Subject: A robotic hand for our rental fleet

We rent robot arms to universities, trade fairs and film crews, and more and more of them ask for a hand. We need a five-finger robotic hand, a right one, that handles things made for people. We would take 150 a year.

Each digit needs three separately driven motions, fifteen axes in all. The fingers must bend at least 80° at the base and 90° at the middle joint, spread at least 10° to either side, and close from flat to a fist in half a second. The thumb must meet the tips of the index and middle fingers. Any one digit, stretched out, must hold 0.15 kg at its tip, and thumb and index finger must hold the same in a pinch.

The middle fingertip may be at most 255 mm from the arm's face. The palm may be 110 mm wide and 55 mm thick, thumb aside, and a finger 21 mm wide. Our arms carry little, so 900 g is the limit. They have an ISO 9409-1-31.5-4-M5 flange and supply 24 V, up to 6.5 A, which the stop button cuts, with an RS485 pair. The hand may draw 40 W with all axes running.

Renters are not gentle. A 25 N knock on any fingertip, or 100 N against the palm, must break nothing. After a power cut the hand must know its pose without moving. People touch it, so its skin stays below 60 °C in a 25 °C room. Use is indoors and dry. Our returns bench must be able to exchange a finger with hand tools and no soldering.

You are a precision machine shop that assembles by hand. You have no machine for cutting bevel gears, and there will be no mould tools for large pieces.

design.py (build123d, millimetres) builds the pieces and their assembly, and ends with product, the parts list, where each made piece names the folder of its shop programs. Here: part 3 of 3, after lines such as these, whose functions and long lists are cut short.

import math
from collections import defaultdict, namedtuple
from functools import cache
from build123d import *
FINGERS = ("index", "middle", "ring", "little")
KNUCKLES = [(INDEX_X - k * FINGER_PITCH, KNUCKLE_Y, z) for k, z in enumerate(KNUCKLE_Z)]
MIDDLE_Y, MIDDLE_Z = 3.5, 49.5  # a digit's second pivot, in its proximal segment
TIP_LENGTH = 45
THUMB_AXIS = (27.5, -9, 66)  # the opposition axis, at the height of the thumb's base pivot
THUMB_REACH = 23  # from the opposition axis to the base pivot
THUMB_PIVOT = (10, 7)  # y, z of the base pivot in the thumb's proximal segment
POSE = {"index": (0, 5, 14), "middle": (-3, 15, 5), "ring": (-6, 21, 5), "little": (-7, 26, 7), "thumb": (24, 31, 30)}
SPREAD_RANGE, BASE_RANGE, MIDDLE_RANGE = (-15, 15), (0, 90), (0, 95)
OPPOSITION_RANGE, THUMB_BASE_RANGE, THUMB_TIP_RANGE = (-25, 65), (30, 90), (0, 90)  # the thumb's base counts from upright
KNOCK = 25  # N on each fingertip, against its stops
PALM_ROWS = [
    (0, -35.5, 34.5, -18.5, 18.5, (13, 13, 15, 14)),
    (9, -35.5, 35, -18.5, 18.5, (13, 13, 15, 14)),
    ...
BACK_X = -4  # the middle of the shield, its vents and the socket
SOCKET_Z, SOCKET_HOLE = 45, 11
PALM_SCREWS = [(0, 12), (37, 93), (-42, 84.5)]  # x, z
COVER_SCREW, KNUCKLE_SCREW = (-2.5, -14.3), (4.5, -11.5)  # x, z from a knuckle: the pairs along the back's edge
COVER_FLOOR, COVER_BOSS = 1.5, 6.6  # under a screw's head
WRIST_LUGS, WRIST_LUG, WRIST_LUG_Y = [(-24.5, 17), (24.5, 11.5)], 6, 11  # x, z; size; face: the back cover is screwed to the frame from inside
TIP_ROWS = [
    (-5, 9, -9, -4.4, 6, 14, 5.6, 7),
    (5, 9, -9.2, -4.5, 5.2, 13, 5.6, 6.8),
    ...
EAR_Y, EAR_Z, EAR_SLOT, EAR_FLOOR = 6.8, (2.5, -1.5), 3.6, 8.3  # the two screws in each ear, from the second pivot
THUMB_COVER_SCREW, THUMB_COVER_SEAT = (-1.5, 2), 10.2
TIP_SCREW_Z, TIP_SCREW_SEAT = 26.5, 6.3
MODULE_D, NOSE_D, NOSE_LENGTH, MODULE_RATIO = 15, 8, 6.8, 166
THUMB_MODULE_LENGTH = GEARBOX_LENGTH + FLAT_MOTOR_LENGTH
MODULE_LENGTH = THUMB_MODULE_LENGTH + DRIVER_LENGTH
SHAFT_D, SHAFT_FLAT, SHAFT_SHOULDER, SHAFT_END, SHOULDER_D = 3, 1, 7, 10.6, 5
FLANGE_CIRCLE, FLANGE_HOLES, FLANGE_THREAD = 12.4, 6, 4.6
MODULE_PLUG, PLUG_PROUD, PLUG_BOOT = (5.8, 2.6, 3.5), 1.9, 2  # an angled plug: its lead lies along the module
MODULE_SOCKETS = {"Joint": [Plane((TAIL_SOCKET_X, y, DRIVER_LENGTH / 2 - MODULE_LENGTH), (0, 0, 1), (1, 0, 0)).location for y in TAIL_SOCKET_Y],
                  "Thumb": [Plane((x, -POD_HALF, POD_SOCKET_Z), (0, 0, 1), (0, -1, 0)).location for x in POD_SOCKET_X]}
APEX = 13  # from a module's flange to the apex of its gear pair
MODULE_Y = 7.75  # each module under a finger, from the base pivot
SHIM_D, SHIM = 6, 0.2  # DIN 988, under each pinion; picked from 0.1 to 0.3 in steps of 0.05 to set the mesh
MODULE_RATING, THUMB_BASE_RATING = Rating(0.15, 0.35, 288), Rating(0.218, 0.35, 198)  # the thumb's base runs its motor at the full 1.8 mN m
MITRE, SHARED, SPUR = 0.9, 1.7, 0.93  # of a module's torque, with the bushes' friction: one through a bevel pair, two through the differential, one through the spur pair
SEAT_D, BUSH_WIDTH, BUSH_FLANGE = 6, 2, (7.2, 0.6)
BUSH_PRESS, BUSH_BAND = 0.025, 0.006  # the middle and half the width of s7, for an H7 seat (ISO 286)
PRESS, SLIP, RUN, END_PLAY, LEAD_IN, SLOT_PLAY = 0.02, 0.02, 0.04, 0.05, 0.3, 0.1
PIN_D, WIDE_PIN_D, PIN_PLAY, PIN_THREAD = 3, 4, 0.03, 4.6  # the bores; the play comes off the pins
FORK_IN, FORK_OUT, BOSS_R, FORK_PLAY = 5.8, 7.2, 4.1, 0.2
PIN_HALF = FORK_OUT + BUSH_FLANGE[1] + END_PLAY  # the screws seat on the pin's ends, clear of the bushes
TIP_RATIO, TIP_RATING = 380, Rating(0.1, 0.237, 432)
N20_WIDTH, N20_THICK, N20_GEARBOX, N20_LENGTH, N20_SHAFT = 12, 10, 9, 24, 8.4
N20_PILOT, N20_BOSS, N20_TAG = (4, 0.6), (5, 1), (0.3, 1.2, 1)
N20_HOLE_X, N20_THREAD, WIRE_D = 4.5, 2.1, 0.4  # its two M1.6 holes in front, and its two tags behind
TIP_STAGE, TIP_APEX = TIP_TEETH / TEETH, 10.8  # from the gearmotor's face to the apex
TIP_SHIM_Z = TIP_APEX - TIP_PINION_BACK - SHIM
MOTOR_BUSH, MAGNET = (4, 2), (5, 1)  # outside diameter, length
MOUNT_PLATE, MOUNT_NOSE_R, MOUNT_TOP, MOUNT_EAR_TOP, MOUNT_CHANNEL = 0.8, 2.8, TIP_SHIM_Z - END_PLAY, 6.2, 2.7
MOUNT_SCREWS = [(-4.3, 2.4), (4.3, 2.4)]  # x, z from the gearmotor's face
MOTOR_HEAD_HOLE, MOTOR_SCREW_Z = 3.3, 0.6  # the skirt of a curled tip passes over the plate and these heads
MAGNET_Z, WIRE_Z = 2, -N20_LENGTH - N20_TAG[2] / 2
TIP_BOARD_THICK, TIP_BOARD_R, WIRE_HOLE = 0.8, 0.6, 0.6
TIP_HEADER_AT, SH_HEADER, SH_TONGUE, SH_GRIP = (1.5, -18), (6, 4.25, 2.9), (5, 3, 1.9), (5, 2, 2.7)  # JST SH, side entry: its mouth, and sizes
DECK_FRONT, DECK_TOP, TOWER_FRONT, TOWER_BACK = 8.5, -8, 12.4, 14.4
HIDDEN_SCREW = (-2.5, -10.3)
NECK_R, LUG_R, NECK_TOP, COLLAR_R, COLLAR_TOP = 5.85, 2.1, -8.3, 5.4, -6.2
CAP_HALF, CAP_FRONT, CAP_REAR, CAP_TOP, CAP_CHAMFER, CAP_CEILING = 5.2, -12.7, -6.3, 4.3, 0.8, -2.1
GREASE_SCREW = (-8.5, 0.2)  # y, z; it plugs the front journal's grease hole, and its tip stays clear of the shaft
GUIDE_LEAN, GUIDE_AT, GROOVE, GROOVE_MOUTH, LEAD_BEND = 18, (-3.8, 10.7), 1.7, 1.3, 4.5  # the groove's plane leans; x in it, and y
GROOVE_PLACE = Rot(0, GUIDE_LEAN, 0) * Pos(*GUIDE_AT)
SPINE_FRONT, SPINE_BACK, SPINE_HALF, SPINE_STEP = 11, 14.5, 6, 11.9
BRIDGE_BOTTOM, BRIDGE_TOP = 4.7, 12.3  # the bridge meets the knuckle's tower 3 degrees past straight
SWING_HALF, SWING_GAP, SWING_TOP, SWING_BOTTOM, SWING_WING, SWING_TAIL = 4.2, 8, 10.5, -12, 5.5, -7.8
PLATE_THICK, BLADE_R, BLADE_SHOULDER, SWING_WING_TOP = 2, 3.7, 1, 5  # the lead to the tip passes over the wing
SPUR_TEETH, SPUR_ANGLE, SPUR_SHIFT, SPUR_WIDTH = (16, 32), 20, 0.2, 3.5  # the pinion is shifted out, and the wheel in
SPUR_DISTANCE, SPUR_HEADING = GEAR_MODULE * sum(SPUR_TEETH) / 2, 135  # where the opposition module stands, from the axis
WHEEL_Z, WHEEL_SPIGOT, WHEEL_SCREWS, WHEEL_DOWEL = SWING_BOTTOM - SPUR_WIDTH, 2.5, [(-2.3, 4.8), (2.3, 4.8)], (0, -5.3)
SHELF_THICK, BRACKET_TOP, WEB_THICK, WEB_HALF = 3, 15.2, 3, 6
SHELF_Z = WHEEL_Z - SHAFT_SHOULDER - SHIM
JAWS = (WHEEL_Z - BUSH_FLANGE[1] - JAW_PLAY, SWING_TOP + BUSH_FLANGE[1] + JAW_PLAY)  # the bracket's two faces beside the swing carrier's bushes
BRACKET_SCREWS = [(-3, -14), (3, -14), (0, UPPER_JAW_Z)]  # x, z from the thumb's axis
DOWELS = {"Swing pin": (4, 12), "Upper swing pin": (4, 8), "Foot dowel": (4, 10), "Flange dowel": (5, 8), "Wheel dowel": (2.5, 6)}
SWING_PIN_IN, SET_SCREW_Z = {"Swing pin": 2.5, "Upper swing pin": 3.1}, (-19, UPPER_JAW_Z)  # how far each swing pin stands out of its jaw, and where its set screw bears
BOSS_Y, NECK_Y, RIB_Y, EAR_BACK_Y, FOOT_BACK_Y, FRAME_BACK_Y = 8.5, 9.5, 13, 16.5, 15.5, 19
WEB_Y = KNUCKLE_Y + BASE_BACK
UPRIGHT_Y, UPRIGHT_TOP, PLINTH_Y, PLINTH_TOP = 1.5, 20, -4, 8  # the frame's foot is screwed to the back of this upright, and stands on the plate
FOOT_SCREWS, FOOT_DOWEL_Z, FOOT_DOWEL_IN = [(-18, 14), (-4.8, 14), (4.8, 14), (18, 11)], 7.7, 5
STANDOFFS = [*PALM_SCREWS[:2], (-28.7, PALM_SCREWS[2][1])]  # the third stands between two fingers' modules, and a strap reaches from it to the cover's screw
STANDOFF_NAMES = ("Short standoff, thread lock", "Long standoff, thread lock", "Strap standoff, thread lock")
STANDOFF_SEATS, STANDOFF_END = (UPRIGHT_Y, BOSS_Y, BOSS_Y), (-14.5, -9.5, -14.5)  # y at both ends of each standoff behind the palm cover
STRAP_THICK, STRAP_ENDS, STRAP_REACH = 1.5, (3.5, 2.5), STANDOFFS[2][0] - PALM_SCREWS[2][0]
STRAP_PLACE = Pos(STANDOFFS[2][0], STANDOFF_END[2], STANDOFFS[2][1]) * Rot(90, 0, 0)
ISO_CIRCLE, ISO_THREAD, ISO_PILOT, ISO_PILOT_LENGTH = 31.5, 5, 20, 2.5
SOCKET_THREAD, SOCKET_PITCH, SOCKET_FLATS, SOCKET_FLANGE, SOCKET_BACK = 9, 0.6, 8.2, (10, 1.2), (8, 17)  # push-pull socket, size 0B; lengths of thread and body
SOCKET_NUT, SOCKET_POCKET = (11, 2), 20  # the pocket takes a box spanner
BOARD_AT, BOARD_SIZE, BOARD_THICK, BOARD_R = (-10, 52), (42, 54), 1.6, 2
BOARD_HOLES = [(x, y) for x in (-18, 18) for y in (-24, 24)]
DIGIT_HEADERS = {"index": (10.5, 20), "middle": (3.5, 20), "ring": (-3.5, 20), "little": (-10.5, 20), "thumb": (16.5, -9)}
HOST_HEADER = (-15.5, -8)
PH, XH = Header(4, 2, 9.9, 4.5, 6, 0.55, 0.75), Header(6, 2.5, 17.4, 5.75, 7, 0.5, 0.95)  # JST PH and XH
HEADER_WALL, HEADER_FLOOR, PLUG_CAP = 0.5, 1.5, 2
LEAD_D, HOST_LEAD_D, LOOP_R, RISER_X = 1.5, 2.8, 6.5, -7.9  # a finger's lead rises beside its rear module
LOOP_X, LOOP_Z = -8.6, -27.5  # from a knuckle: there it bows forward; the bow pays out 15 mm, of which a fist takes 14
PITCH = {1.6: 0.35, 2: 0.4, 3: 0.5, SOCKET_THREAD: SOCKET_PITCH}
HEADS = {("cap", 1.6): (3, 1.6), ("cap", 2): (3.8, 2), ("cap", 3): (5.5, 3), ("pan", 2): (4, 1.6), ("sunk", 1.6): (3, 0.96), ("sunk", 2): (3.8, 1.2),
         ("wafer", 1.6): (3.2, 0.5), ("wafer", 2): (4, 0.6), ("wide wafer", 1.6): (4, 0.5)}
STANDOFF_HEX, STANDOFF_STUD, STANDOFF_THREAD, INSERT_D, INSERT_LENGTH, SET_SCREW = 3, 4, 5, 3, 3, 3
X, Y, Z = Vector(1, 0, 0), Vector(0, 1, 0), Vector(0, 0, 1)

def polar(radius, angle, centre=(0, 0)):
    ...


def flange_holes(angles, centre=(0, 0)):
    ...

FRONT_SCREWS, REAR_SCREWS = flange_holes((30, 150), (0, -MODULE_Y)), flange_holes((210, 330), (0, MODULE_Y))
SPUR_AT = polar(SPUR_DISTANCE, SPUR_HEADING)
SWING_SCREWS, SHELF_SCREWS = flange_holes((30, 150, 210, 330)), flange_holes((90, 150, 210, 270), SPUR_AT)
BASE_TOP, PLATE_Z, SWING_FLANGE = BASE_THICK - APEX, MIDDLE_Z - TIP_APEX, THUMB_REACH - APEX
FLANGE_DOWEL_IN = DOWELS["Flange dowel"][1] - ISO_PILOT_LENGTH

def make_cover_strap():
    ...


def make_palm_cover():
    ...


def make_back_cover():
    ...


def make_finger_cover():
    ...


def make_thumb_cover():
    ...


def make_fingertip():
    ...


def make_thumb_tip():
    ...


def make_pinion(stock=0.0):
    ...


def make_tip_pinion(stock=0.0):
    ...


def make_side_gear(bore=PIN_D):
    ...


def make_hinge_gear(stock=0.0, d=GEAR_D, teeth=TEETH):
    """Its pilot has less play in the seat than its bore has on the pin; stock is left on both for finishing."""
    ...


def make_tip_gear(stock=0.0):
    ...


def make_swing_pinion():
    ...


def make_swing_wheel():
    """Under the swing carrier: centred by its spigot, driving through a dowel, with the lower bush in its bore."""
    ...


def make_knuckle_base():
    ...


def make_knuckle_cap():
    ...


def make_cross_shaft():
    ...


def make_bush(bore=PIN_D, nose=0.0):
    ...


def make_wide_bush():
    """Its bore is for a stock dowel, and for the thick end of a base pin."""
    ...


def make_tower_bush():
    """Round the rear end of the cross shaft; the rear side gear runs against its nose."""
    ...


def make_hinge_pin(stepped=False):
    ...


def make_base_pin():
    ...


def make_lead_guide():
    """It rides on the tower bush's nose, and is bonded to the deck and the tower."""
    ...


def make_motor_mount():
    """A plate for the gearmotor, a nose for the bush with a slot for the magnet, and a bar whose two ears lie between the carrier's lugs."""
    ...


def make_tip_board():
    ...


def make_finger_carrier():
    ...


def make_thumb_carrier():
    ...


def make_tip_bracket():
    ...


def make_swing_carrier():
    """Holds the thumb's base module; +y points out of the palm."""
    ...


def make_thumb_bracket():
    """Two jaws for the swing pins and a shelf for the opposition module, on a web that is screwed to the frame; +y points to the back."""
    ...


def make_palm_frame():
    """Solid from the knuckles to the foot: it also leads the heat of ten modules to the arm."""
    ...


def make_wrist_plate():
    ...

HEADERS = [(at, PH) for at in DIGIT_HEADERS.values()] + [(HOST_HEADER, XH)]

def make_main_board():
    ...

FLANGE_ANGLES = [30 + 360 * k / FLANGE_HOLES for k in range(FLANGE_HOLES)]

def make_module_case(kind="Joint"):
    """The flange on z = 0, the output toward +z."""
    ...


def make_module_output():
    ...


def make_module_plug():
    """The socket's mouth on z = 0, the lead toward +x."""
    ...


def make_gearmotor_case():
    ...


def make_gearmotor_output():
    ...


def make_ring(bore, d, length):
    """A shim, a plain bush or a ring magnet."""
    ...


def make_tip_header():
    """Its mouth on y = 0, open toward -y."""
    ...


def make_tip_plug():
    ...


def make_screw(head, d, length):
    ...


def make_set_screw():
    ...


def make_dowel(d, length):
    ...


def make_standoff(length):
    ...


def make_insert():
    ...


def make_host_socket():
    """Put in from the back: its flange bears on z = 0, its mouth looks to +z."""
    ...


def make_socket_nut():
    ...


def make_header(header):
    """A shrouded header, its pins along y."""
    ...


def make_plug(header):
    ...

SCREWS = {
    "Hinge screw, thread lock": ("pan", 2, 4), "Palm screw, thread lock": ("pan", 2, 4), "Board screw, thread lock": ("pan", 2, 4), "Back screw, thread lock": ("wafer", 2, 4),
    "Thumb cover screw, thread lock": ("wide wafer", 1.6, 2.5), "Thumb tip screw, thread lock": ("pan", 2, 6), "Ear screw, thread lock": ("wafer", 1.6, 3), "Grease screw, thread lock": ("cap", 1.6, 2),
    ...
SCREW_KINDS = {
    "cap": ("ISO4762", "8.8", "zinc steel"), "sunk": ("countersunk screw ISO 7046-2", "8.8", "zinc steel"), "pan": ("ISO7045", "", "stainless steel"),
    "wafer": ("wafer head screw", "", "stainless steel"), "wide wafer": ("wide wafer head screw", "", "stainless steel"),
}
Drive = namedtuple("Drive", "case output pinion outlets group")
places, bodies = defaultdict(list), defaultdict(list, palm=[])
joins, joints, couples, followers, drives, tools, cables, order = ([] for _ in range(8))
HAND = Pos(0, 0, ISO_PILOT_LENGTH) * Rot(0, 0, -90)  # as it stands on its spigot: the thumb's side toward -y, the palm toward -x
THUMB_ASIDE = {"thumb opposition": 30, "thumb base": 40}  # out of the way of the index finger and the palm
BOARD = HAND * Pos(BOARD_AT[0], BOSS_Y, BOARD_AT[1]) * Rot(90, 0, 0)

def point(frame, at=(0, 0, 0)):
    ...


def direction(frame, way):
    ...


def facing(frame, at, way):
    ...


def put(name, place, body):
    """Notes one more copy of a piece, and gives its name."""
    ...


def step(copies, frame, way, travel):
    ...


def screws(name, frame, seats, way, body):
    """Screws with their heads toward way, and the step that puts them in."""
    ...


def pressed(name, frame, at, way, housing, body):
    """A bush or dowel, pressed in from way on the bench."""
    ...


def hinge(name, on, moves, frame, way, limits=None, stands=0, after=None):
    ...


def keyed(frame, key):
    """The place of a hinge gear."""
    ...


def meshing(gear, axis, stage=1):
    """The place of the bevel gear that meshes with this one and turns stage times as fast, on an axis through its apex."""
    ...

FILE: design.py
def module(name, flange, on, rotor, gear=None, shaft=None, leads=(-1, -1), kind="Joint"):
    """A joint module with its plugs, and with the shim and pinion for the mitre gear at this place; each lead leaves toward the nose (1) or the tail (-1)."""
    case = put(f"{kind} module case", flange, on)
    pinion, geared = None, []
    if gear:
        place = meshing(gear, direction(flange, -Z))
        shaft, pinion = place * Pos(0, 0, APEX) * Rot(180, 0, 0), put("Pinion", place, rotor)
        hinge(rotor, on, rotor, place, Z)
    output = put(f"{kind} module output", shaft, rotor)
    if gear:
        geared = shimmed(shaft, rotor, pinion, output)
    sockets = [flange * socket * Rot(0, 0, 90 - 90 * way) for socket, way in zip(MODULE_SOCKETS[kind], leads)]
    plugged = [step([put("Module plug", socket, on)], socket, Z, MODULE_PLUG[2] + 1) for socket in sockets]
    joins.extend([*each["put"], case, "press"] for each in plugged)  # the plugs latch, and pull out by their heads
    order.append({"group": name, "steps": [{"put": [case, output]}, *plugged, *geared]})
    return Drive(case, output, pinion, [facing(socket, (MODULE_PLUG[0] / 2 + PLUG_BOOT, 0, PLUG_PROUD / 2), X) for socket in sockets], ["@" + name])


def tip_drive(name, face, on, rotor, gear):
    """A gearmotor on its mount, with magnet, pinion, board and plug, for the tip gear at this place."""
    place = meshing(gear, direction(face, -Z), TIP_STAGE)
    shaft, back = place * Pos(0, 0, TIP_APEX) * Rot(180, 0, 0), face * Plane((0, N20_THICK / 2, 0), -X, Y).location
    mouth = back * Pos(*TIP_HEADER_AT, TIP_BOARD_THICK)
    hinge(rotor, on, rotor, place, Z)
    mount, case, board = put("Motor mount", face, on), put("Tip gearmotor case", face, on), put("Tip board", back, on)
    header, plug = put("Tip header", mouth, on), put("Tip plug", mouth, on)
    output, pinion = put("Tip gearmotor output", shaft, rotor), put("Tip pinion", place, rotor)
    magnet = put("Ring magnet", shaft * Pos(0, 0, MAGNET_Z - MAGNET[1] / 2), rotor)
    # Wicking retaining compound holds the magnet, and an insulating epoxy the board; the plug is held by its friction lock
    joins.extend([[magnet, output, "glue"], [board, case, "glue"], [header, board, "solder"], [plug, header, "press"]])
    order.append({"group": f"{name} board", "steps": [{"put": [board]}, step([header], back, Z, 6), step([plug], back, -Y, 6)]})
    order.append({"group": name, "steps": [
        {"put": [mount]},
        pressed("Motor bush", face, (MOUNT_TOP - MOTOR_BUSH[1]) * Z, Z, mount, on),
        step([magnet], face, -Y, 8),
        step([case, output], face, -Z, 12),
        screws("Motor screw, thread lock", face, [(side * N20_HOLE_X, 0, MOTOR_SCREW_Z) for side in (1, -1)], Z, on),
        *shimmed(shaft, rotor, pinion, output, TIP_SHIM_Z),
        step([f"@{name} board"], back, Z, 8)]})
    for x in (-N20_HOLE_X, N20_HOLE_X):
        lead(*[(on, face, (x, y, WIRE_Z), Y) for y in (N20_TAG[1] / 2, N20_THICK / 2 + TIP_BOARD_THICK)], d=WIRE_D)
    return Drive(case, output, pinion, [facing(mouth, (0, -SH_GRIP[1], SH_HEADER[2] / 2), -Y)], ["@" + name])


def shimmed(shaft, rotor, pinion, output, height=SHAFT_SHOULDER):
    """The steps that put a shim and a pinion on an output shaft."""
    joins.append([pinion, output, "glue"])  # retaining compound; the flat carries the torque
    return [step([put("Shim", shaft * Pos(0, 0, height), rotor)], shaft, Z, 6), step([pinion], shaft, Z, 6)]


def driven(joint, drive, share, partner=None, stage=1, rating=MODULE_RATING):
    """share: what the gears pass on; stage: their ratio."""
    drives.append({"joint": joint, "by": [drive.case, drive.output], "rated": round(rating.rated * stage * share, 3), "peak": round(rating.peak * stage * share, 2),
                   "speed": round(rating.speed / stage)})
    if partner:
        drives[-1]["with"] = partner


def pinned(kind, frame, body):
    """A pin gets its first screw on the bench, in a collet. By that head it is pushed through the hinge, held while the second is tightened, and drawn for service."""
    pin = put(kind, facing(frame, (0, 0, 0), X), body)
    first, second = [screws("Hinge screw, thread lock", frame, [side * PIN_HALF * X], side * X, body) for side in (-1, 1)]
    order.append({"group": f"{body} pin", "steps": [{"put": [pin]}, first]})
    return [step([f"@{body} pin"], frame, -X, 2 * PIN_HALF + 2), second]


def lead(*through, d=LEAD_D):
    """A cable through (body, frame, point, direction)."""
    cables.append({"d": d, "finish": "black rubber", "through": [[body, point(frame, at), direction(frame, way)] for body, frame, at, way in through]})


def leaves(outlet, body="palm"):
    return body, outlet, (0, 0, 0), Z


def enters(outlet, body="palm"):
    return body, outlet, (0, 0, 0), -Z


def u_turn(start, end):
    """Two points of a lead in the palm, and the crown of the half circle between them."""
    a, b = (Vector(point(frame, at)) for _, frame, at, _ in (start, end))
    return start, ("palm", Pos(), (a + b + Vector(direction(start[1], start[3])) * (b - a).length) / 2, (b - a).normalized()), end


def from_board(digit):
    return "palm", BOARD * Pos(*DIGIT_HEADERS[digit], BOARD_THICK), (PH.offset, 0, PH.height + PLUG_CAP), Z


def digit(name, root, pivot):
    """Both segments of a finger or the thumb, built as a group; gives the base hinge's gear, its place, and the outlet for the lead."""
    thumb = name == "thumb"
    kind, proximal, tip, joint = "Thumb" if thumb else "Finger", f"{name} proximal", f"{name} distal", f"{name} {'tip' if thumb else 'middle'}"
    base, middle = root * Pos(0, *pivot), root * Pos(0, MIDDLE_Y, MIDDLE_Z)
    bent, half_bent = middle * Rot(POSE[name][2], 0, 0), middle * Rot(POSE[name][2] / 2, 0, 0)

    bracket, gear, shell = put("Tip bracket", bent, tip), put("Tip gear", keyed(bent, "tip"), tip), put("Thumb tip" if thumb else "Fingertip", bent, tip)
    order.append({"group": tip, "steps": [{"put": [bracket]}, {"put": [gear], "path": [direction(bent, -2 * X), direction(bent, -12 * Z)]}, step([shell], bent, Z, TIP_LENGTH)]
                  + ([screws("Thumb tip screw, thread lock", bent, [(-TIP_SCREW_SEAT, 0, TIP_SCREW_Z)], -X, tip)] if thumb else [])})
    hinge(joint, proximal, tip, middle, X, THUMB_TIP_RANGE if thumb else MIDDLE_RANGE, POSE[name][2], THUMB_ASIDE if thumb else None)
    drive = tip_drive(f"{joint} drive", root * Pos(0, MIDDLE_Y, PLATE_Z), proximal, f"{joint} pinion", keyed(bent, "tip"))
    couples.append({"follows": f"{joint} pinion", "drive": joint, "ratio": -TIP_STAGE, "between": [drive.pinion, gear]})
    driven(joint, drive, MITRE, stage=TIP_STAGE, rating=TIP_RATING)
    tools.append({"on": shell, "at": point(bent, (0, TIP_ROWS[-2][2], TIP_ROWS[-2][0])), "payload_kg": 0.15})

    carrier, base_gear = put(f"{kind} carrier", root, proximal), put("Hinge gear", keyed(base, kind.lower()), proximal)
    # Retaining compound takes the keys' play, and cures with a gauge pin through gear and bores; epoxy holds the shell.
    joins.extend([[gear, bracket, "glue"], [base_gear, carrier, "glue"], [shell, bracket, "glue"]])
    order.append({"group": name, "steps": [
        {"put": [carrier]},
        *[pressed(bush, frame, side * FORK_OUT * X, side * X, carrier, proximal)
          for bush, frame, side in (("Hinge bush", middle, 1), ("Hinge bush", middle, -1), ("Hinge bush", base, 1), ("Wide bush", base, -1))],
        {"put": [base_gear], "path": [direction(base, -2 * X), direction(base, -20 * Z)]},
        step(drive.group, root, -Y, 25),
        screws("Flange screw, thread lock", root, [(x, SPINE_BACK, PLATE_Z + z) for x, z in MOUNT_SCREWS], Y, proximal),
        step([put(f"{kind} cover", root, proximal)], root, Z, 70),
        *[screws("Ear screw, thread lock", middle, [(side * EAR_FLOOR, EAR_Y, z) for z in EAR_Z], side * X, proximal) for side in (1, -1)],
        *[screws("Thumb cover screw, thread lock", root, [(side * THUMB_COVER_SEAT, *THUMB_COVER_SCREW)], side * X, proximal) for side in (1, -1) if thumb],
        {"put": ["@" + tip], "path": [direction(half_bent, 1.5 * Z), direction(bent, 25 * Z)]} if thumb else step(["@" + tip], half_bent, Z, 25),
        *pinned("Hinge pin", bent, tip)]})
    return base_gear, keyed(base, kind.lower()), drive.outlets[0]


def finger(name, at):
    """A finger on its differential; gives the steps that fix it to the frame."""
    spread, bend, _ = POSE[name]
    knuckle, yoke, proximal = HAND * Pos(at), f"{name} cross", f"{name} proximal"
    crossed = knuckle * Rot(0, spread, 0)
    root = crossed * Rot(bend, 0, 0)
    fanned = {f"{other} spread": SPREAD_RANGE[FINGERS.index(other) < FINGERS.index(name)] - POSE[other][0] for other in FINGERS if other != name}
    hinge(f"{name} spread", "palm", yoke, knuckle, Y, SPREAD_RANGE, spread, fanned)
    hinge(f"{name} base", yoke, proximal, crossed, X, BASE_RANGE, bend, THUMB_ASIDE if name == "index" else None)
    gear, gear_place, outlet = digit(name, root, (0, 0))

    steps, pair = [{"put": [put("Cross shaft", crossed, yoke)]}], []
    for side, end in ((-1, "front"), (1, "rear")):
        place, wheel = meshing(gear_place, direction(knuckle, side * Y)), f"{name} {end} gear"
        side_gear = put("Side gear", place, wheel)
        hinge(wheel, yoke, wheel, place, Z)
        drive = module(f"{name} {end} drive", knuckle * Pos(0, side * MODULE_Y, -APEX) * Rot(0, 0, 180), "palm", f"{name} {end} pinion", place * Pos(0, 0, MODULE_Y) * Rot(180, 0, 0),
                       leads=(1, 1 if name == "index" else side))
        couples.append({"follows": wheel, "drive": f"{name} base", "ratio": -1, "between": [side_gear, gear]})
        followers.append({"joint": f"{name} {end} pinion", "between": [drive.pinion, side_gear], "pushed": True})
        steps.append(step([side_gear], knuckle, side * Y, 15))
        pair.append(drive)
    front, rear = pair  # both modules drive both axes: bending and spreading torque together stay within one rating; each axis names one module
    driven(f"{name} spread", front, SHARED, f"{name} base")
    driven(f"{name} base", rear, SHARED, f"{name} spread")
    order.append({"group": yoke, "steps": steps})

    base, guide = put("Knuckle base", knuckle, "palm"), put("Lead guide", knuckle, "palm")
    joins.append([guide, base, "glue"])
    order.append({"group": f"{name} unit", "steps": [
        {"put": [base]},
        pressed("Tower bush", knuckle, TOWER_FRONT * Y, -Y, base, "palm"),
        {"put": [guide], "path": [direction(knuckle, -6 * Y), direction(knuckle, 20 * Z)]},
        step(["@" + yoke], knuckle, -Y, 30),
        step([put("Knuckle cap", knuckle, "palm")], knuckle, -Y, 15),
        screws("Grease screw, thread lock", knuckle, [(CAP_HALF - HEADS["cap", 1.6][1], *GREASE_SCREW)], X, "palm"),
        step(front.group, knuckle, -Z, 15), step(rear.group, knuckle, -Z, 15),
        screws("Neck screw, thread lock", knuckle, [(*p, NECK_TOP) for p in FRONT_SCREWS], Z, "palm"),
        screws("Flange screw, thread lock", knuckle, [(*p, BASE_TOP) for p in REAR_SCREWS], Z, "palm"),
        {"put": ["@" + name], "path": [direction(root, 1.4 * X), direction(crossed, 20 * Z)]},
        *pinned("Base pin", crossed, yoke)]})

    # The index finger's lead comes down on its plug, clear of the swinging thumb.
    inlet = enters(front.outlets[1])
    past_thumb = [("palm", knuckle, (-21.5, -7.5, -55.5), (1, 0, 1)), *u_turn(("palm", knuckle, (-13, -2, -40.6), Z), inlet)]
    lead(from_board(name), *(past_thumb if name == "index" else [inlet]))
    lead(*u_turn(leaves(front.outlets[0]), enters(rear.outlets[1])))
    bow = [("palm", knuckle, (LOOP_X, GUIDE_AT[1] - out * LOOP_R, LOOP_Z + up * LOOP_R), way) for out, up, way in ((1, -1, -Y), (2, 0, Z), (1, 1, Y))]
    lead(leaves(rear.outlets[0]), *bow, ("palm", knuckle, (RISER_X, GUIDE_AT[1], -APEX - 1), Z),
         *[("palm", knuckle * GROOVE_PLACE, (0, 0, along), Z) for along in (DECK_TOP, 0)], (proximal, root, (-2, 10, BRIDGE_TOP), Z), enters(outlet, proximal))
    return [step([f"@{name} unit"], HAND, -Y, 40),
            *[screws(screw, HAND, [(at[0] + x, FRAME_BACK_Y, at[2] + z)], Y, "palm")
              for screw, (x, z) in (("Frame screw, thread lock", HIDDEN_SCREW), ("Knuckle screw, thread lock", KNUCKLE_SCREW))]]


def thumb():
    """Gives the steps that fix the thumb's base to the frame, and those that hang the thumb on it."""
    yaw, lean, _ = POSE["thumb"]
    fixed = HAND * Pos(THUMB_AXIS)
    swung = fixed * Rot(0, 0, 180 + yaw)
    pivot = swung * Pos(0, THUMB_REACH, 0)
    root = pivot * Rot(-lean, 0, 0) * Pos(0, -THUMB_PIVOT[0], -THUMB_PIVOT[1])
    hinge("thumb opposition", "palm", "thumb swing", fixed, Z, OPPOSITION_RANGE, yaw)
    hinge("thumb base", "thumb swing", "thumb proximal", pivot, -X, THUMB_BASE_RANGE, lean)
    gear, gear_place, outlet = digit("thumb", root, THUMB_PIVOT)

    bend = module("thumb base drive", swung * Pos(0, SWING_FLANGE, 0) * Rot(-90, 0, 0), "thumb swing", "thumb base pinion", gear_place, kind="Thumb")
    couples.append({"follows": "thumb base pinion", "drive": "thumb base", "ratio": 1, "between": [bend.pinion, gear]})
    driven("thumb base", bend, MITRE, rating=THUMB_BASE_RATING)
    swing, wheel = put("Swing carrier", swung, "thumb swing"), put("Swing wheel", swung * Pos(0, 0, WHEEL_Z), "thumb swing")
    # The steel wheel closes its bush, which is reamed again after pressing.
    order.append({"group": "swing wheel", "steps": [{"put": [wheel]}, pressed("Wide bush", swung, WHEEL_Z * Z, -Z, wheel, "thumb swing")]})
    order.append({"group": "thumb swing", "steps": [
        {"put": [swing]},
        pressed("Wide bush", swung, SWING_TOP * Z, Z, swing, "thumb swing"),
        pressed("Wheel dowel", swung, (*WHEEL_DOWEL, SWING_BOTTOM + DOWELS["Wheel dowel"][1] / 2), -Z, swing, "thumb swing"),
        step(["@swing wheel"], swung, -Z, 10),
        screws("Flange screw, thread lock", swung, [(*at, WHEEL_Z) for at in WHEEL_SCREWS], -Z, "thumb swing"),
        step(bend.group, swung, -Y, 30),
        screws("Flange screw, thread lock", swung, [(x, SWING_FLANGE + PLATE_THICK, z) for x, z in SWING_SCREWS], Y, "thumb swing")]})

    rotor, stage = "thumb opposition pinion", SPUR_TEETH[1] / SPUR_TEETH[0]
    flange = fixed * Pos(*SPUR_AT, SHELF_Z)
    shaft = flange * Rot(0, 0, SPUR_HEADING + 180 + 180 / SPUR_TEETH[0] + stage * (SPUR_HEADING - 180 - yaw))
    oppose = module("thumb opposition drive", flange * Rot(0, 0, 240), "palm", rotor, shaft=shaft, kind="Thumb")
    pinion = put("Swing pinion", shaft * Pos(0, 0, SHAFT_SHOULDER + SHIM), rotor)
    hinge(rotor, "palm", rotor, shaft, Z)
    couples.append({"follows": rotor, "drive": "thumb opposition", "ratio": -stage, "between": [pinion, wheel]})
    driven("thumb opposition", oppose, SPUR, stage=stage)
    pins = [step([put(pin, facing(fixed, (jaw - side * proud) * Z, side * Z), "palm")], fixed, side * Z, 12) for (pin, proud), jaw, side in zip(SWING_PIN_IN.items(), JAWS, (-1, 1))]
    order.append({"group": "thumb base", "steps": [
        {"put": [put("Thumb bracket", fixed, "palm")]},
        step(oppose.group, fixed, -Z, 15),
        screws("Module screw, thread lock", fixed, [(*at, SHELF_Z + SHELF_THICK) for at in SHELF_SCREWS], Z, "palm"),
        *shimmed(shaft, rotor, pinion, oppose.output),
        step(["@thumb swing"], fixed, (*polar(1, SPUR_HEADING + 180), 0), 40),
        *pins,  # they slide in, and stand out far enough to be drawn
        step([put("Set screw, thread lock", facing(fixed, (WIDE_PIN_D / 2 + SET_SCREW, 0, z), X), "palm") for z in SET_SCREW_Z], fixed, X, 6)]})

    # The lead to the base module bows into the middle of the palm, far from the spur pair; that to the tip crosses over the module, and passes close by the base pivot.
    lead(from_board("thumb"), ("palm", fixed, (-29, -3, -33), -Z), *u_turn(("palm", fixed, (-29, -3, -37), -Z), enters(oppose.outlets[1])))
    lead(*u_turn(leaves(oppose.outlets[0]), ("palm", fixed, (-31, 4, -37), Z)), ("palm", fixed, (-36, -6, -18), Z),
         ("thumb swing", swung, (12.5, -15.5, 1.5), Z), ("thumb swing", bend.outlets[1], (0, 0, 5), -Z), enters(bend.outlets[1], "thumb swing"))
    over = [((0.8, -11.8, 8.7), -X), ((-6.5, -4.5, 8.7), Y), ((-6, SWING_FLANGE, 7.5), (0.15, 1, -0.3))]
    by_pivot = [((-4.3, 5, 8.7), Y), ((-2.6, 10.3, 13.8), (0.3, 0.1, 1))]
    lead(leaves(bend.outlets[0], "thumb swing"), *[("thumb swing", swung, *through) for through in over],
         *[("thumb proximal", root, *through) for through in by_pivot], enters(outlet, "thumb proximal"))
    seats = [(THUMB_AXIS[0] + x, FRAME_BACK_Y, THUMB_AXIS[2] + z) for x, z in BRACKET_SCREWS]
    return ([step(["@thumb base"], HAND, -Y, 30), screws("Frame screw, thread lock", HAND, seats, Y, "palm")],
            [step(["@thumb"], swung, Y, 30), *pinned("Base pin", pivot, "thumb swing")])


def electronics():
    """The main board with its headers, as a group; gives the steps that fit it and plug in the leads."""
    board = put("Main board", BOARD, "palm")
    headers, plugs = [], []
    for at, kind in HEADERS:
        place, whose = BOARD * Pos(*at, BOARD_THICK), "Digit" if kind is PH else "Host"
        headers.append(put(f"{whose} header", place, "palm"))
        plugs.append(put(f"{whose} plug", place, "palm"))
        joins.extend([[headers[-1], board, "solder"], [plugs[-1], headers[-1], "press"]])  # a plug is held by its friction lock, and pulls out by hand
    order.append({"group": "board", "steps": [{"put": [board]}, step(headers, BOARD, Z, 6)]})
    lead(("palm", HAND, (BACK_X, FRAME_BACK_Y - SOCKET_BACK[1], SOCKET_Z), -Y), ("palm", HAND, (BACK_X, BOSS_Y - BOARD_THICK - XH.height - PLUG_CAP, SOCKET_Z), -Y),
         ("palm", BOARD * Pos(*HOST_HEADER, BOARD_THICK), (XH.offset, 0, XH.height + PLUG_CAP), -Z), d=HOST_LEAD_D)
    return [step(["@board"], BOARD, Z, 20), screws("Board screw, thread lock", BOARD, [(*at, BOARD_THICK) for at in BOARD_HOLES], Z, "palm"), step(plugs, BOARD, Z, 10)]


def hand():
    finger_steps = [each for name, at in zip(FINGERS, KNUCKLES) for each in finger(name, at)]
    thumb_base_steps, thumb_steps = thumb()
    board_steps = electronics()
    back = put("Back cover", HAND, "palm")
    inserts = [put("Insert", facing(HAND, (x, WRIST_LUG_Y, z), -Y), "palm") for x, z in WRIST_LUGS]
    joins.extend([insert, back, "press"] for insert in inserts)  # knurled, and melted in
    order.append({"group": "back", "steps": [{"put": [back]}, step(inserts, HAND, -Y, 12)]})
    standoffs = [put(name, facing(HAND, (x, y, z), -Y), "palm") for name, (x, z), y in zip(STANDOFF_NAMES, STANDOFFS, STANDOFF_SEATS)]
    strap = HAND * STRAP_PLACE
    plate = put("Wrist plate", HAND, "palm")
    order.extend([
        {"put": [plate]},
        pressed("Flange dowel", HAND, (ISO_CIRCLE / 2, 0, FLANGE_DOWEL_IN), -Z, plate, "palm"),
        pressed("Foot dowel", HAND, (0, BOSS_Y - FOOT_DOWEL_IN, FOOT_DOWEL_Z), Y, plate, "palm"),
        step([put("Palm frame", HAND, "palm")], HAND, Y, 15),
        screws("Foot screw, thread lock", HAND, [(x, UPRIGHT_Y, z) for x, z in FOOT_SCREWS], -Y, "palm"),
        step([put("Host socket", HAND * Pos(BACK_X, FRAME_BACK_Y, SOCKET_Z) * Rot(-90, 0, 0), "palm")], HAND, Y, 20),
        step([put("Socket nut", facing(HAND, (BACK_X, WEB_Y, SOCKET_Z), -Y), "palm")], HAND, -Y, 20),
        *board_steps, *thumb_base_steps, *finger_steps,
        step(standoffs, HAND, -Y, 30),
        step([put("Cover strap", strap, "palm")], strap, Z, 10),
        screws("Frame screw, thread lock", strap, [(0, 0, STRAP_THICK)], Z, "palm"),
        step(["@back"], HAND, Y, 30),
        screws("Back screw, thread lock", HAND, [(x + COVER_SCREW[0], FRAME_BACK_Y + COVER_FLOOR, z + COVER_SCREW[1]) for x, _, z in KNUCKLES], Y, "palm"),
        screws("Wrist screw, thread lock", HAND, [(x, BOSS_Y, z) for x, z in WRIST_LUGS], -Y, "palm"),
        step([put("Palm cover", HAND, "palm")], HAND, -Y, 60),
        screws("Palm screw, thread lock", HAND, [(x, y - COVER_FLOOR, z) for (x, z), y in zip(PALM_SCREWS[:2], STANDOFF_END)], -Y, "palm"),
        screws("Strap screw, thread lock", strap, [(-STRAP_REACH, 0, STRAP_THICK + COVER_FLOOR)], Z, "palm"),
        *thumb_steps])


def gesture(spreads, base, middle, thumb_angles, seconds):
    move = {}
    for name, spread, bend, curl in zip(FINGERS, spreads, base, middle):
        move |= {f"{name} {axis}": to - stands for axis, to, stands in zip(("spread", "base", "middle"), (spread, bend, curl), POSE[name])}
    move |= {f"thumb {axis}": to - stands for axis, to, stands in zip(("opposition", "base", "tip"), thumb_angles, POSE["thumb"])}
    return {"move": move, "seconds": seconds}


def made(material, finish, *names):
    return {name: {"folder": name.lower().replace(" ", "_"), "material": material, "finish": finish} for name in names}


def thread(male, d, start, end):
    return {"male": male, "d": d, "pitch": PITCH[d], "from": list(start), "to": list(end)}


def bought_screw(name):
    head, d, length = SCREWS[name]
    kind, grade, finish = SCREW_KINDS[head]
    piece = {"bought": f"{kind} M{d}x{length} {grade}".strip(), "finish": "blackened steel" if name.startswith("Back screw") else finish}
    if not kind.startswith("ISO"):
        piece |= {"material": "steel" if grade else "stainless steel 304", "threads": [thread(True, d, (0, 0, -HEADS[head, d][1] * (head == "sunk")), (0, 0, -length))]}
    return piece


def bought_standoff(length):
    return {"bought": f"hexagon standoff M2x{length}, male-female", "material": "brass", "finish": "brass",
            "threads": [thread(True, 2, (0, 0, 0), (0, 0, -STANDOFF_STUD)), thread(False, 2, (0, 0, length), (0, 0, length - STANDOFF_THREAD))]}

def bought_module(kind, size, grams):
    name = (f"joint module {size}, 24 V 0.1 A (0.28 A peak): flat brushless servo motor 1.5 W, {MODULE_RATIO}:1 planetary gearbox, 14-bit absolute encoder, "
            "RS485 driver with current limit and thermal cut-out")
    return {f"{kind} module case": {"bought": name, "material": "aluminium", "finish": "black anodised", "grams": grams,
                                    "threads": [thread(False, 1.6, (*at, 0), (*at, -FLANGE_THREAD)) for at in flange_holes(FLANGE_ANGLES)]},
            f"{kind} module output": {"bought": name, "material": "steel", "finish": "steel", "grams": 1.2}}


def bought_gearmotor():
    name = f"N20 micro metal DC gear motor {N20_WIDTH} x {N20_THICK} mm, high power, carbon brushes, 12 V 0.22 A, {TIP_RATIO}:1, 85 rpm, 0.49 N m at stall"
    return {"Tip gearmotor case": {"bought": name, "material": "steel", "finish": "steel", "grams": 9,
                                   "threads": [thread(False, 1.6, (x, 0, 0), (x, 0, -N20_THREAD)) for x in (-N20_HOLE_X, N20_HOLE_X)]},
            "Tip gearmotor output": {"bought": name, "material": "steel", "finish": "steel", "grams": 0.5}}


SHORT_STANDOFF, LONG_STANDOFF, STRAP_STANDOFF = (round(seat - end) for seat, end in zip(STANDOFF_SEATS, STANDOFF_END))

if __name__ == "__main__":
    hand()
    palm_cover, back_cover, palm_frame = make_palm_cover(), make_back_cover(), make_palm_frame()
    wrist_plate, main_board, knuckle_base = make_wrist_plate(), make_main_board(), make_knuckle_base()
    knuckle_cap, cross_shaft, lead_guide = make_knuckle_cap(), make_cross_shaft(), make_lead_guide()
    finger_carrier, finger_cover, fingertip = make_finger_carrier(), make_finger_cover(), make_fingertip()
    thumb_bracket, swing_carrier, thumb_carrier = make_thumb_bracket(), make_swing_carrier(), make_thumb_carrier()
    thumb_cover, thumb_tip, tip_bracket = make_thumb_cover(), make_thumb_tip(), make_tip_bracket()
    hinge_pin, pinion, side_gear = make_hinge_pin(), make_pinion(), make_side_gear()
    hinge_gear, module_case, module_output = make_hinge_gear(), make_module_case(), make_module_output()
    module_plug, thumb_module_case, shim = make_module_plug(), make_module_case("Thumb"), make_ring(SHAFT_D + RUN, SHIM_D, SHIM)
    hinge_bush, wide_bush, tower_bush = make_bush(), make_wide_bush(), make_tower_bush()
    swing_pinion, swing_wheel, base_pin = make_swing_pinion(), make_swing_wheel(), make_base_pin()
    set_screw, insert, socket_nut = make_set_screw(), make_insert(), make_socket_nut()
    long_standoff, short_standoff, host_socket = make_standoff(LONG_STANDOFF), make_standoff(SHORT_STANDOFF), make_host_socket()
    digit_header, digit_plug, host_header = make_header(PH), make_plug(PH), make_header(XH)
    host_plug, cover_strap, strap_standoff = make_plug(XH), make_cover_strap(), make_standoff(STRAP_STANDOFF)
    motor_mount, tip_pinion, tip_gear = make_motor_mount(), make_tip_pinion(), make_tip_gear()
    tip_board, tip_header, tip_plug = make_tip_board(), make_tip_header(), make_tip_plug()
    gearmotor_case, gearmotor_output = make_gearmotor_case(), make_gearmotor_output()
    motor_bush, ring_magnet = make_ring(SHAFT_D + RUN, *MOTOR_BUSH), make_ring(SHAFT_D + SLIP, *MAGNET)
    dowel = {name: make_dowel(*sizes) for name, sizes in DOWELS.items()}
    screw = {name: make_screw(*sizes) for name, sizes in SCREWS.items()}
    assembly = Compound(children=[
        *[place * palm_cover for place in places["Palm cover"]],  # Palm cover
        *[place * back_cover for place in places["Back cover"]],  # Back cover
        *[place * palm_frame for place in places["Palm frame"]],  # Palm frame
        *[place * wrist_plate for place in places["Wrist plate"]],  # Wrist plate
        *[place * main_board for place in places["Main board"]],  # Main board
        *[place * knuckle_base for place in places["Knuckle base"]],  # Knuckle base
        *[place * knuckle_cap for place in places["Knuckle cap"]],  # Knuckle cap
        *[place * cross_shaft for place in places["Cross shaft"]],  # Cross shaft
        *[place * lead_guide for place in places["Lead guide"]],  # Lead guide
        *[place * hinge_bush for place in places["Hinge bush"]],  # Hinge bush
        *[place * wide_bush for place in places["Wide bush"]],  # Wide bush
        *[place * tower_bush for place in places["Tower bush"]],  # Tower bush
        *[place * finger_carrier for place in places["Finger carrier"]],  # Finger carrier
        *[place * finger_cover for place in places["Finger cover"]],  # Finger cover
        *[place * fingertip for place in places["Fingertip"]],  # Fingertip
        *[place * thumb_bracket for place in places["Thumb bracket"]],  # Thumb bracket
        *[place * swing_carrier for place in places["Swing carrier"]],  # Swing carrier
        *[place * thumb_carrier for place in places["Thumb carrier"]],  # Thumb carrier
        *[place * thumb_cover for place in places["Thumb cover"]],  # Thumb cover
        *[place * thumb_tip for place in places["Thumb tip"]],  # Thumb tip
        *[place * tip_bracket for place in places["Tip bracket"]],  # Tip bracket
        *[place * hinge_pin for place in places["Hinge pin"]],  # Hinge pin
        *[place * base_pin for place in places["Base pin"]],  # Base pin
        *[place * pinion for place in places["Pinion"]],  # Pinion
        *[place * side_gear for place in places["Side gear"]],  # Side gear
        *[place * hinge_gear for place in places["Hinge gear"]],  # Hinge gear
        *[place * swing_pinion for place in places["Swing pinion"]],  # Swing pinion
        *[place * swing_wheel for place in places["Swing wheel"]],  # Swing wheel
        *[place * tip_pinion for place in places["Tip pinion"]],  # Tip pinion
        *[place * tip_gear for place in places["Tip gear"]],  # Tip gear
        *[place * motor_mount for place in places["Motor mount"]],  # Motor mount
        *[place * tip_board for place in places["Tip board"]],  # Tip board
        *[place * cover_strap for place in places["Cover strap"]],  # Cover strap
        *[place * gearmotor_case for place in places["Tip gearmotor case"]],  # Tip gearmotor case
        *[place * gearmotor_output for place in places["Tip gearmotor output"]],  # Tip gearmotor output
        *[place * motor_bush for place in places["Motor bush"]],  # Motor bush
        *[place * ring_magnet for place in places["Ring magnet"]],  # Ring magnet
        *[place * tip_header for place in places["Tip header"]],  # Tip header
        *[place * tip_plug for place in places["Tip plug"]],  # Tip plug
        *[place * module_case for place in places["Joint module case"]],  # Joint module case
        *[place * module_output for place in places["Joint module output"]],  # Joint module output
        *[place * thumb_module_case for place in places["Thumb module case"]],  # Thumb module case
        *[place * module_output for place in places["Thumb module output"]],  # Thumb module output
        *[place * module_plug for place in places["Module plug"]],  # Module plug
        *[place * shim for place in places["Shim"]],  # Shim
        *[place * set_screw for place in places["Set screw, thread lock"]],  # Set screw, thread lock
        *[place * dowel["Swing pin"] for place in places["Swing pin"]],  # Swing pin
        *[place * dowel["Upper swing pin"] for place in places["Upper swing pin"]],  # Upper swing pin
        *[place * dowel["Wheel dowel"] for place in places["Wheel dowel"]],  # Wheel dowel
        *[place * dowel["Foot dowel"] for place in places["Foot dowel"]],  # Foot dowel
        *[place * dowel["Flange dowel"] for place in places["Flange dowel"]],  # Flange dowel
        *[place * insert for place in places["Insert"]],  # Insert
        *[place * long_standoff for place in places["Long standoff, thread lock"]],  # Long standoff, thread lock
        *[place * short_standoff for place in places["Short standoff, thread lock"]],  # Short standoff, thread lock
        *[place * strap_standoff for place in places["Strap standoff, thread lock"]],  # Strap standoff, thread lock
        *[place * host_socket for place in places["Host socket"]],  # Host socket
        *[place * socket_nut for place in places["Socket nut"]],  # Socket nut
        *[place * digit_header for place in places["Digit header"]],  # Digit header
        *[place * digit_plug for place in places["Digit plug"]],  # Digit plug
        *[place * host_header for place in places["Host header"]],  # Host header
        *[place * host_plug for place in places["Host plug"]],  # Host plug
        *[place * screw["Hinge screw, thread lock"] for place in places["Hinge screw, thread lock"]],  # Hinge screw, thread lock
        *[place * screw["Palm screw, thread lock"] for place in places["Palm screw, thread lock"]],  # Palm screw, thread lock
        *[place * screw["Board screw, thread lock"] for place in places["Board screw, thread lock"]],  # Board screw, thread lock
        *[place * screw["Back screw, thread lock"] for place in places["Back screw, thread lock"]],  # Back screw, thread lock
        *[place * screw["Thumb cover screw, thread lock"] for place in places["Thumb cover screw, thread lock"]],  # Thumb cover screw, thread lock
        *[place * screw["Thumb tip screw, thread lock"] for place in places["Thumb tip screw, thread lock"]],  # Thumb tip screw, thread lock
        *[place * screw["Ear screw, thread lock"] for place in places["Ear screw, thread lock"]],  # Ear screw, thread lock
        *[place * screw["Grease screw, thread lock"] for place in places["Grease screw, thread lock"]],  # Grease screw, thread lock
        *[place * screw["Module screw, thread lock"] for place in places["Module screw, thread lock"]],  # Module screw, thread lock
        *[place * screw["Flange screw, thread lock"] for place in places["Flange screw, thread lock"]],  # Flange screw, thread lock
        *[place * screw["Neck screw, thread lock"] for place in places["Neck screw, thread lock"]],  # Neck screw, thread lock
        *[place * screw["Knuckle screw, thread lock"] for place in places["Knuckle screw, thread lock"]],  # Knuckle screw, thread lock
        *[place * screw["Frame screw, thread lock"] for place in places["Frame screw, thread lock"]],  # Frame screw, thread lock
        *[place * screw["Foot screw, thread lock"] for place in places["Foot screw, thread lock"]],  # Foot screw, thread lock
        *[place * screw["Wrist screw, thread lock"] for place in places["Wrist screw, thread lock"]],  # Wrist screw, thread lock
        *[place * screw["Motor screw, thread lock"] for place in places["Motor screw, thread lock"]],  # Motor screw, thread lock
        *[place * screw["Strap screw, thread lock"] for place in places["Strap screw, thread lock"]],  # Strap screw, thread lock
    ])

    product = {
        "name": "Five-finger dexterous robotic hand",
        "yearly": 150,
        "pieces": {
            **made("PA12", "white paint", "Palm cover", "Back cover", "Finger cover", "Thumb cover"),
            **made("PA12", "white paint", "Fingertip", "Thumb tip"),  # soft-touch polyurethane, friction 0.6 or more: the thumb's lasting 2.5 N pinch holds twice the payload
            **made("PA12", "black plastic", "Lead guide"),
            **made("aluminium 6061-T6", "black anodised", "Palm frame"),
            **made("aluminium 6061-T6", "anodised aluminium", "Wrist plate"),
            **made("aluminium 7075-T6", "black anodised", "Thumb bracket"),
            **made("aluminium 7075-T6", "anodised aluminium", "Knuckle base", "Knuckle cap", "Finger carrier", "Thumb carrier", "Tip bracket", "Swing carrier", "Motor mount"),
            **made("stainless steel 304", "stainless steel", "Cover strap"),
            **made("alloy steel 42CrMo4", "blackened steel", "Cross shaft", "Hinge pin", "Base pin", "Swing pinion", "Swing wheel"),
            **made("case-hardening steel 16MnCr5", "steel", "Pinion", "Side gear", "Hinge gear", "Tip pinion", "Tip gear"),
            **made("phosphor bronze", "bronze", "Hinge bush", "Wide bush", "Tower bush"),
            **made("FR4", "black", "Main board", "Tip board"),
            **bought_module("Joint", f"{MODULE_D} x {MODULE_LENGTH + NOSE_LENGTH:.0f} mm", 25.8),
            **bought_module("Thumb", f"{MODULE_D} x {THUMB_MODULE_LENGTH + NOSE_LENGTH:.0f} mm with a side pod", 28.3),
            **bought_gearmotor(),
            "Motor bush": {"bought": f"oiled sintered bronze bush {SHAFT_D}x{MOTOR_BUSH[0]}x{MOTOR_BUSH[1]}", "material": "bronze", "finish": "bronze"},
            "Ring magnet": {"bought": f"encoder ring magnet {MAGNET[0]}x{SHAFT_D}x{MAGNET[1]}, N45SH, diametral", "material": "NdFeB", "finish": "nickel", "grams": 0.14},
            "Tip header": {"bought": "JST SH header SM04B-SRSS-TB, 1 A", "material": "PA6", "finish": "white plastic"},
            "Tip plug": {"bought": "JST SH plug SHR-04V-S, 1 A", "material": "PA6", "finish": "white plastic"},
            "Module plug": {"bought": "keyed angled plug, 4 poles, 1.2 mm pitch, 2 A, moulded on its lead with a bend relief", "material": "PA6", "finish": "white plastic"},
            "Shim": {"bought": f"shim ring DIN 988 {SHAFT_D}x{SHIM_D}x{SHIM}", "material": "steel", "finish": "steel"},
            **{name: bought_screw(name) for name in SCREWS},
            "Set screw, thread lock": {"bought": f"ISO4026 M2x{SET_SCREW}"},
            **{name: {"bought": f"hardened dowel pin ISO 8734 {d}x{length}", "material": "steel", "finish": "steel"} for name, (d, length) in DOWELS.items()},
            "Insert": {"bought": f"INSERT M2x{INSERT_LENGTH}"},
            "Long standoff, thread lock": bought_standoff(LONG_STANDOFF),
            "Short standoff, thread lock": bought_standoff(SHORT_STANDOFF),
            "Strap standoff, thread lock": bought_standoff(STRAP_STANDOFF),
            "Host socket": {"bought": "push-pull panel socket, size 0B, keyed, 4 poles, 7 A, with leads", "material": "brass", "finish": "black plastic", "grams": 5,
                            "threads": [thread(True, SOCKET_THREAD, (0, 0, 0), (0, 0, -SOCKET_BACK[0]))]},
            "Socket nut": {"bought": f"hexagon panel nut M{SOCKET_THREAD}x{SOCKET_PITCH}", "material": "brass", "finish": "brass",
                           "threads": [thread(False, SOCKET_THREAD, (0, 0, 0), (0, 0, SOCKET_NUT[1]))]},
            "Digit header": {"bought": "JST PH header B4B-PH-K, 2 A", "material": "PA6", "finish": "white plastic"},
            "Digit plug": {"bought": "JST PH plug PHR-4, 2 A", "material": "PA6", "finish": "white plastic"},
            "Host header": {"bought": "JST XH header B6B-XH-A, 3 A a pin", "material": "PA6", "finish": "white plastic"},
            "Host plug": {"bought": "JST XH plug XHP-6, 3 A a pin", "material": "PA6", "finish": "white plastic"},
        },
        "tolerances": {
            **{bush: {"features": [{"at": [(SEAT_D + BUSH_PRESS) / 2, 0, (BUSH_FLANGE[1] - BUSH_WIDTH) / 2], "size": [-BUSH_BAND, BUSH_BAND]}]}
               for bush in ("Hinge bush", "Wide bush", "Tower bush")},
            "Swing wheel": {"features": [{"at": [SEAT_D / 2, 0, BUSH_WIDTH / 2], "size": "H7"}]},
        },
        "bodies": dict(bodies),
        "joins": joins,
        # The ranges are the controller's. A few degrees past them metal meets metal.
        # Neighbouring digits can meet within their ranges, as on a hand; the controller keeps them apart.
        "joints": joints,
        "couples": couples,
        "followers": followers,
        "drives": drives,
        "tools": tools,
        # Electrics
        # At its peak, to which its driver limits it and which lasts two seconds, a module takes 0.28 A and a tip's drive 0.25 A: 0.8 A a branch, 4.1 A for all fifteen.
        # 24 V, 6.5 A from a supply outside the hand, which the arm's stop button cuts: host socket (7 A) > 22 AWG host lead > host header J1 (two 3 A pins a pole)
        #   > 7 A fuse F1, reverse-polarity MOSFET, surge clamp and bulk capacitor > a fast 1.5 A fuse for each branch, F2 to F6
        #   > digit headers J2 to J6 (2 A) > leads of four 28 AWG cores in FEP, module plugs (2 A) and tip plugs (1 A).
        # Heat: with all fifteen held at rated torque, a digit's cover runs 25 K over the room and the palm 15 K, half of whose 11.5 W leaves by frame and wrist.
        #   Each driver reports its motor's temperature, lowers its current from 70 C and cuts out at 85 C.
        # 3.3 V, 0.1 A from a step-down converter on the main board: controller and both RS485 transceivers.
        # Host bus: RS485 pair in the host lead > transceiver U3. Joint bus: transceiver U4 > RS485 pair in every branch.
        # Each module holds its motor's driver and its absolute encoder, and has no brake; supply and bus loop through its two sockets.
        # Each tip board takes 24 V and the bus at J1. Its bridge U4 pulses the 12 V gearmotor through two soldered wires, and limits it to 0.4 A;
        #   its Hall sensor U5 and the ring magnet are the absolute encoder; a 3.3 V regulator feeds sensor, controller and transceiver. It has no brake.
        # Fingers (J2 index, J3 middle, J4 ring, J5 little): header > front module > rear module > past the knuckle > tip board.
        # Thumb (J6): header > opposition module > base module > tip board.
        "cables": cables,
        "order": order,
        "show": [
            gesture((12, 3, -5, -14), (0, 0, 0, 0), (0, 0, 0, 0), (55, 70, 0), 0.9),  # open and fan out
            gesture((0, 0, 0, 0), (85, 85, 85, 85), (90, 90, 90, 90), (55, 70, 10), 1.2),  # wrap
            gesture((0, -1, -4, -7), (20, 10, 10, 10), (20, 10, 10, 10), (30, 60, 10), 0.9),
            gesture((0, -1, -4, -7), (59, 20, 15, 10), (50, 15, 10, 10), (0, 45, 15), 0.9),  # pinch with the index finger
            gesture((5, 2, -4, -7), (20, 35, 15, 10), (15, 30, 10, 10), (-10, 50, 10), 0.6),
            gesture((7, 3, -4, -7), (10, 62, 20, 15), (10, 50, 15, 10), (-20, 45, 15), 0.7),  # and with the middle finger
            gesture(*zip(*[POSE[name] for name in FINGERS]), POSE["thumb"], 0.9),
        ],
        "spec": {"grams": 790, "volts": 24, "watts": 40, "mates": [["Wrist plate-1", f"PCD {ISO_CIRCLE}"]],
                 "loads": [{"on": tools[1]["on"], "newtons": KNOCK, "way": direction(HAND, Y), "at": tools[1]["at"]},
                           {"on": "Palm cover-1", "newtons": len(FINGERS) * KNOCK, "way": direction(HAND, Y), "at": point(HAND, (BACK_X, PALM_ROWS[-4][3], PALM_ROWS[-4][0]))}]},
        "stands": False,
        "mounted": ["Wrist plate-1"],
    }
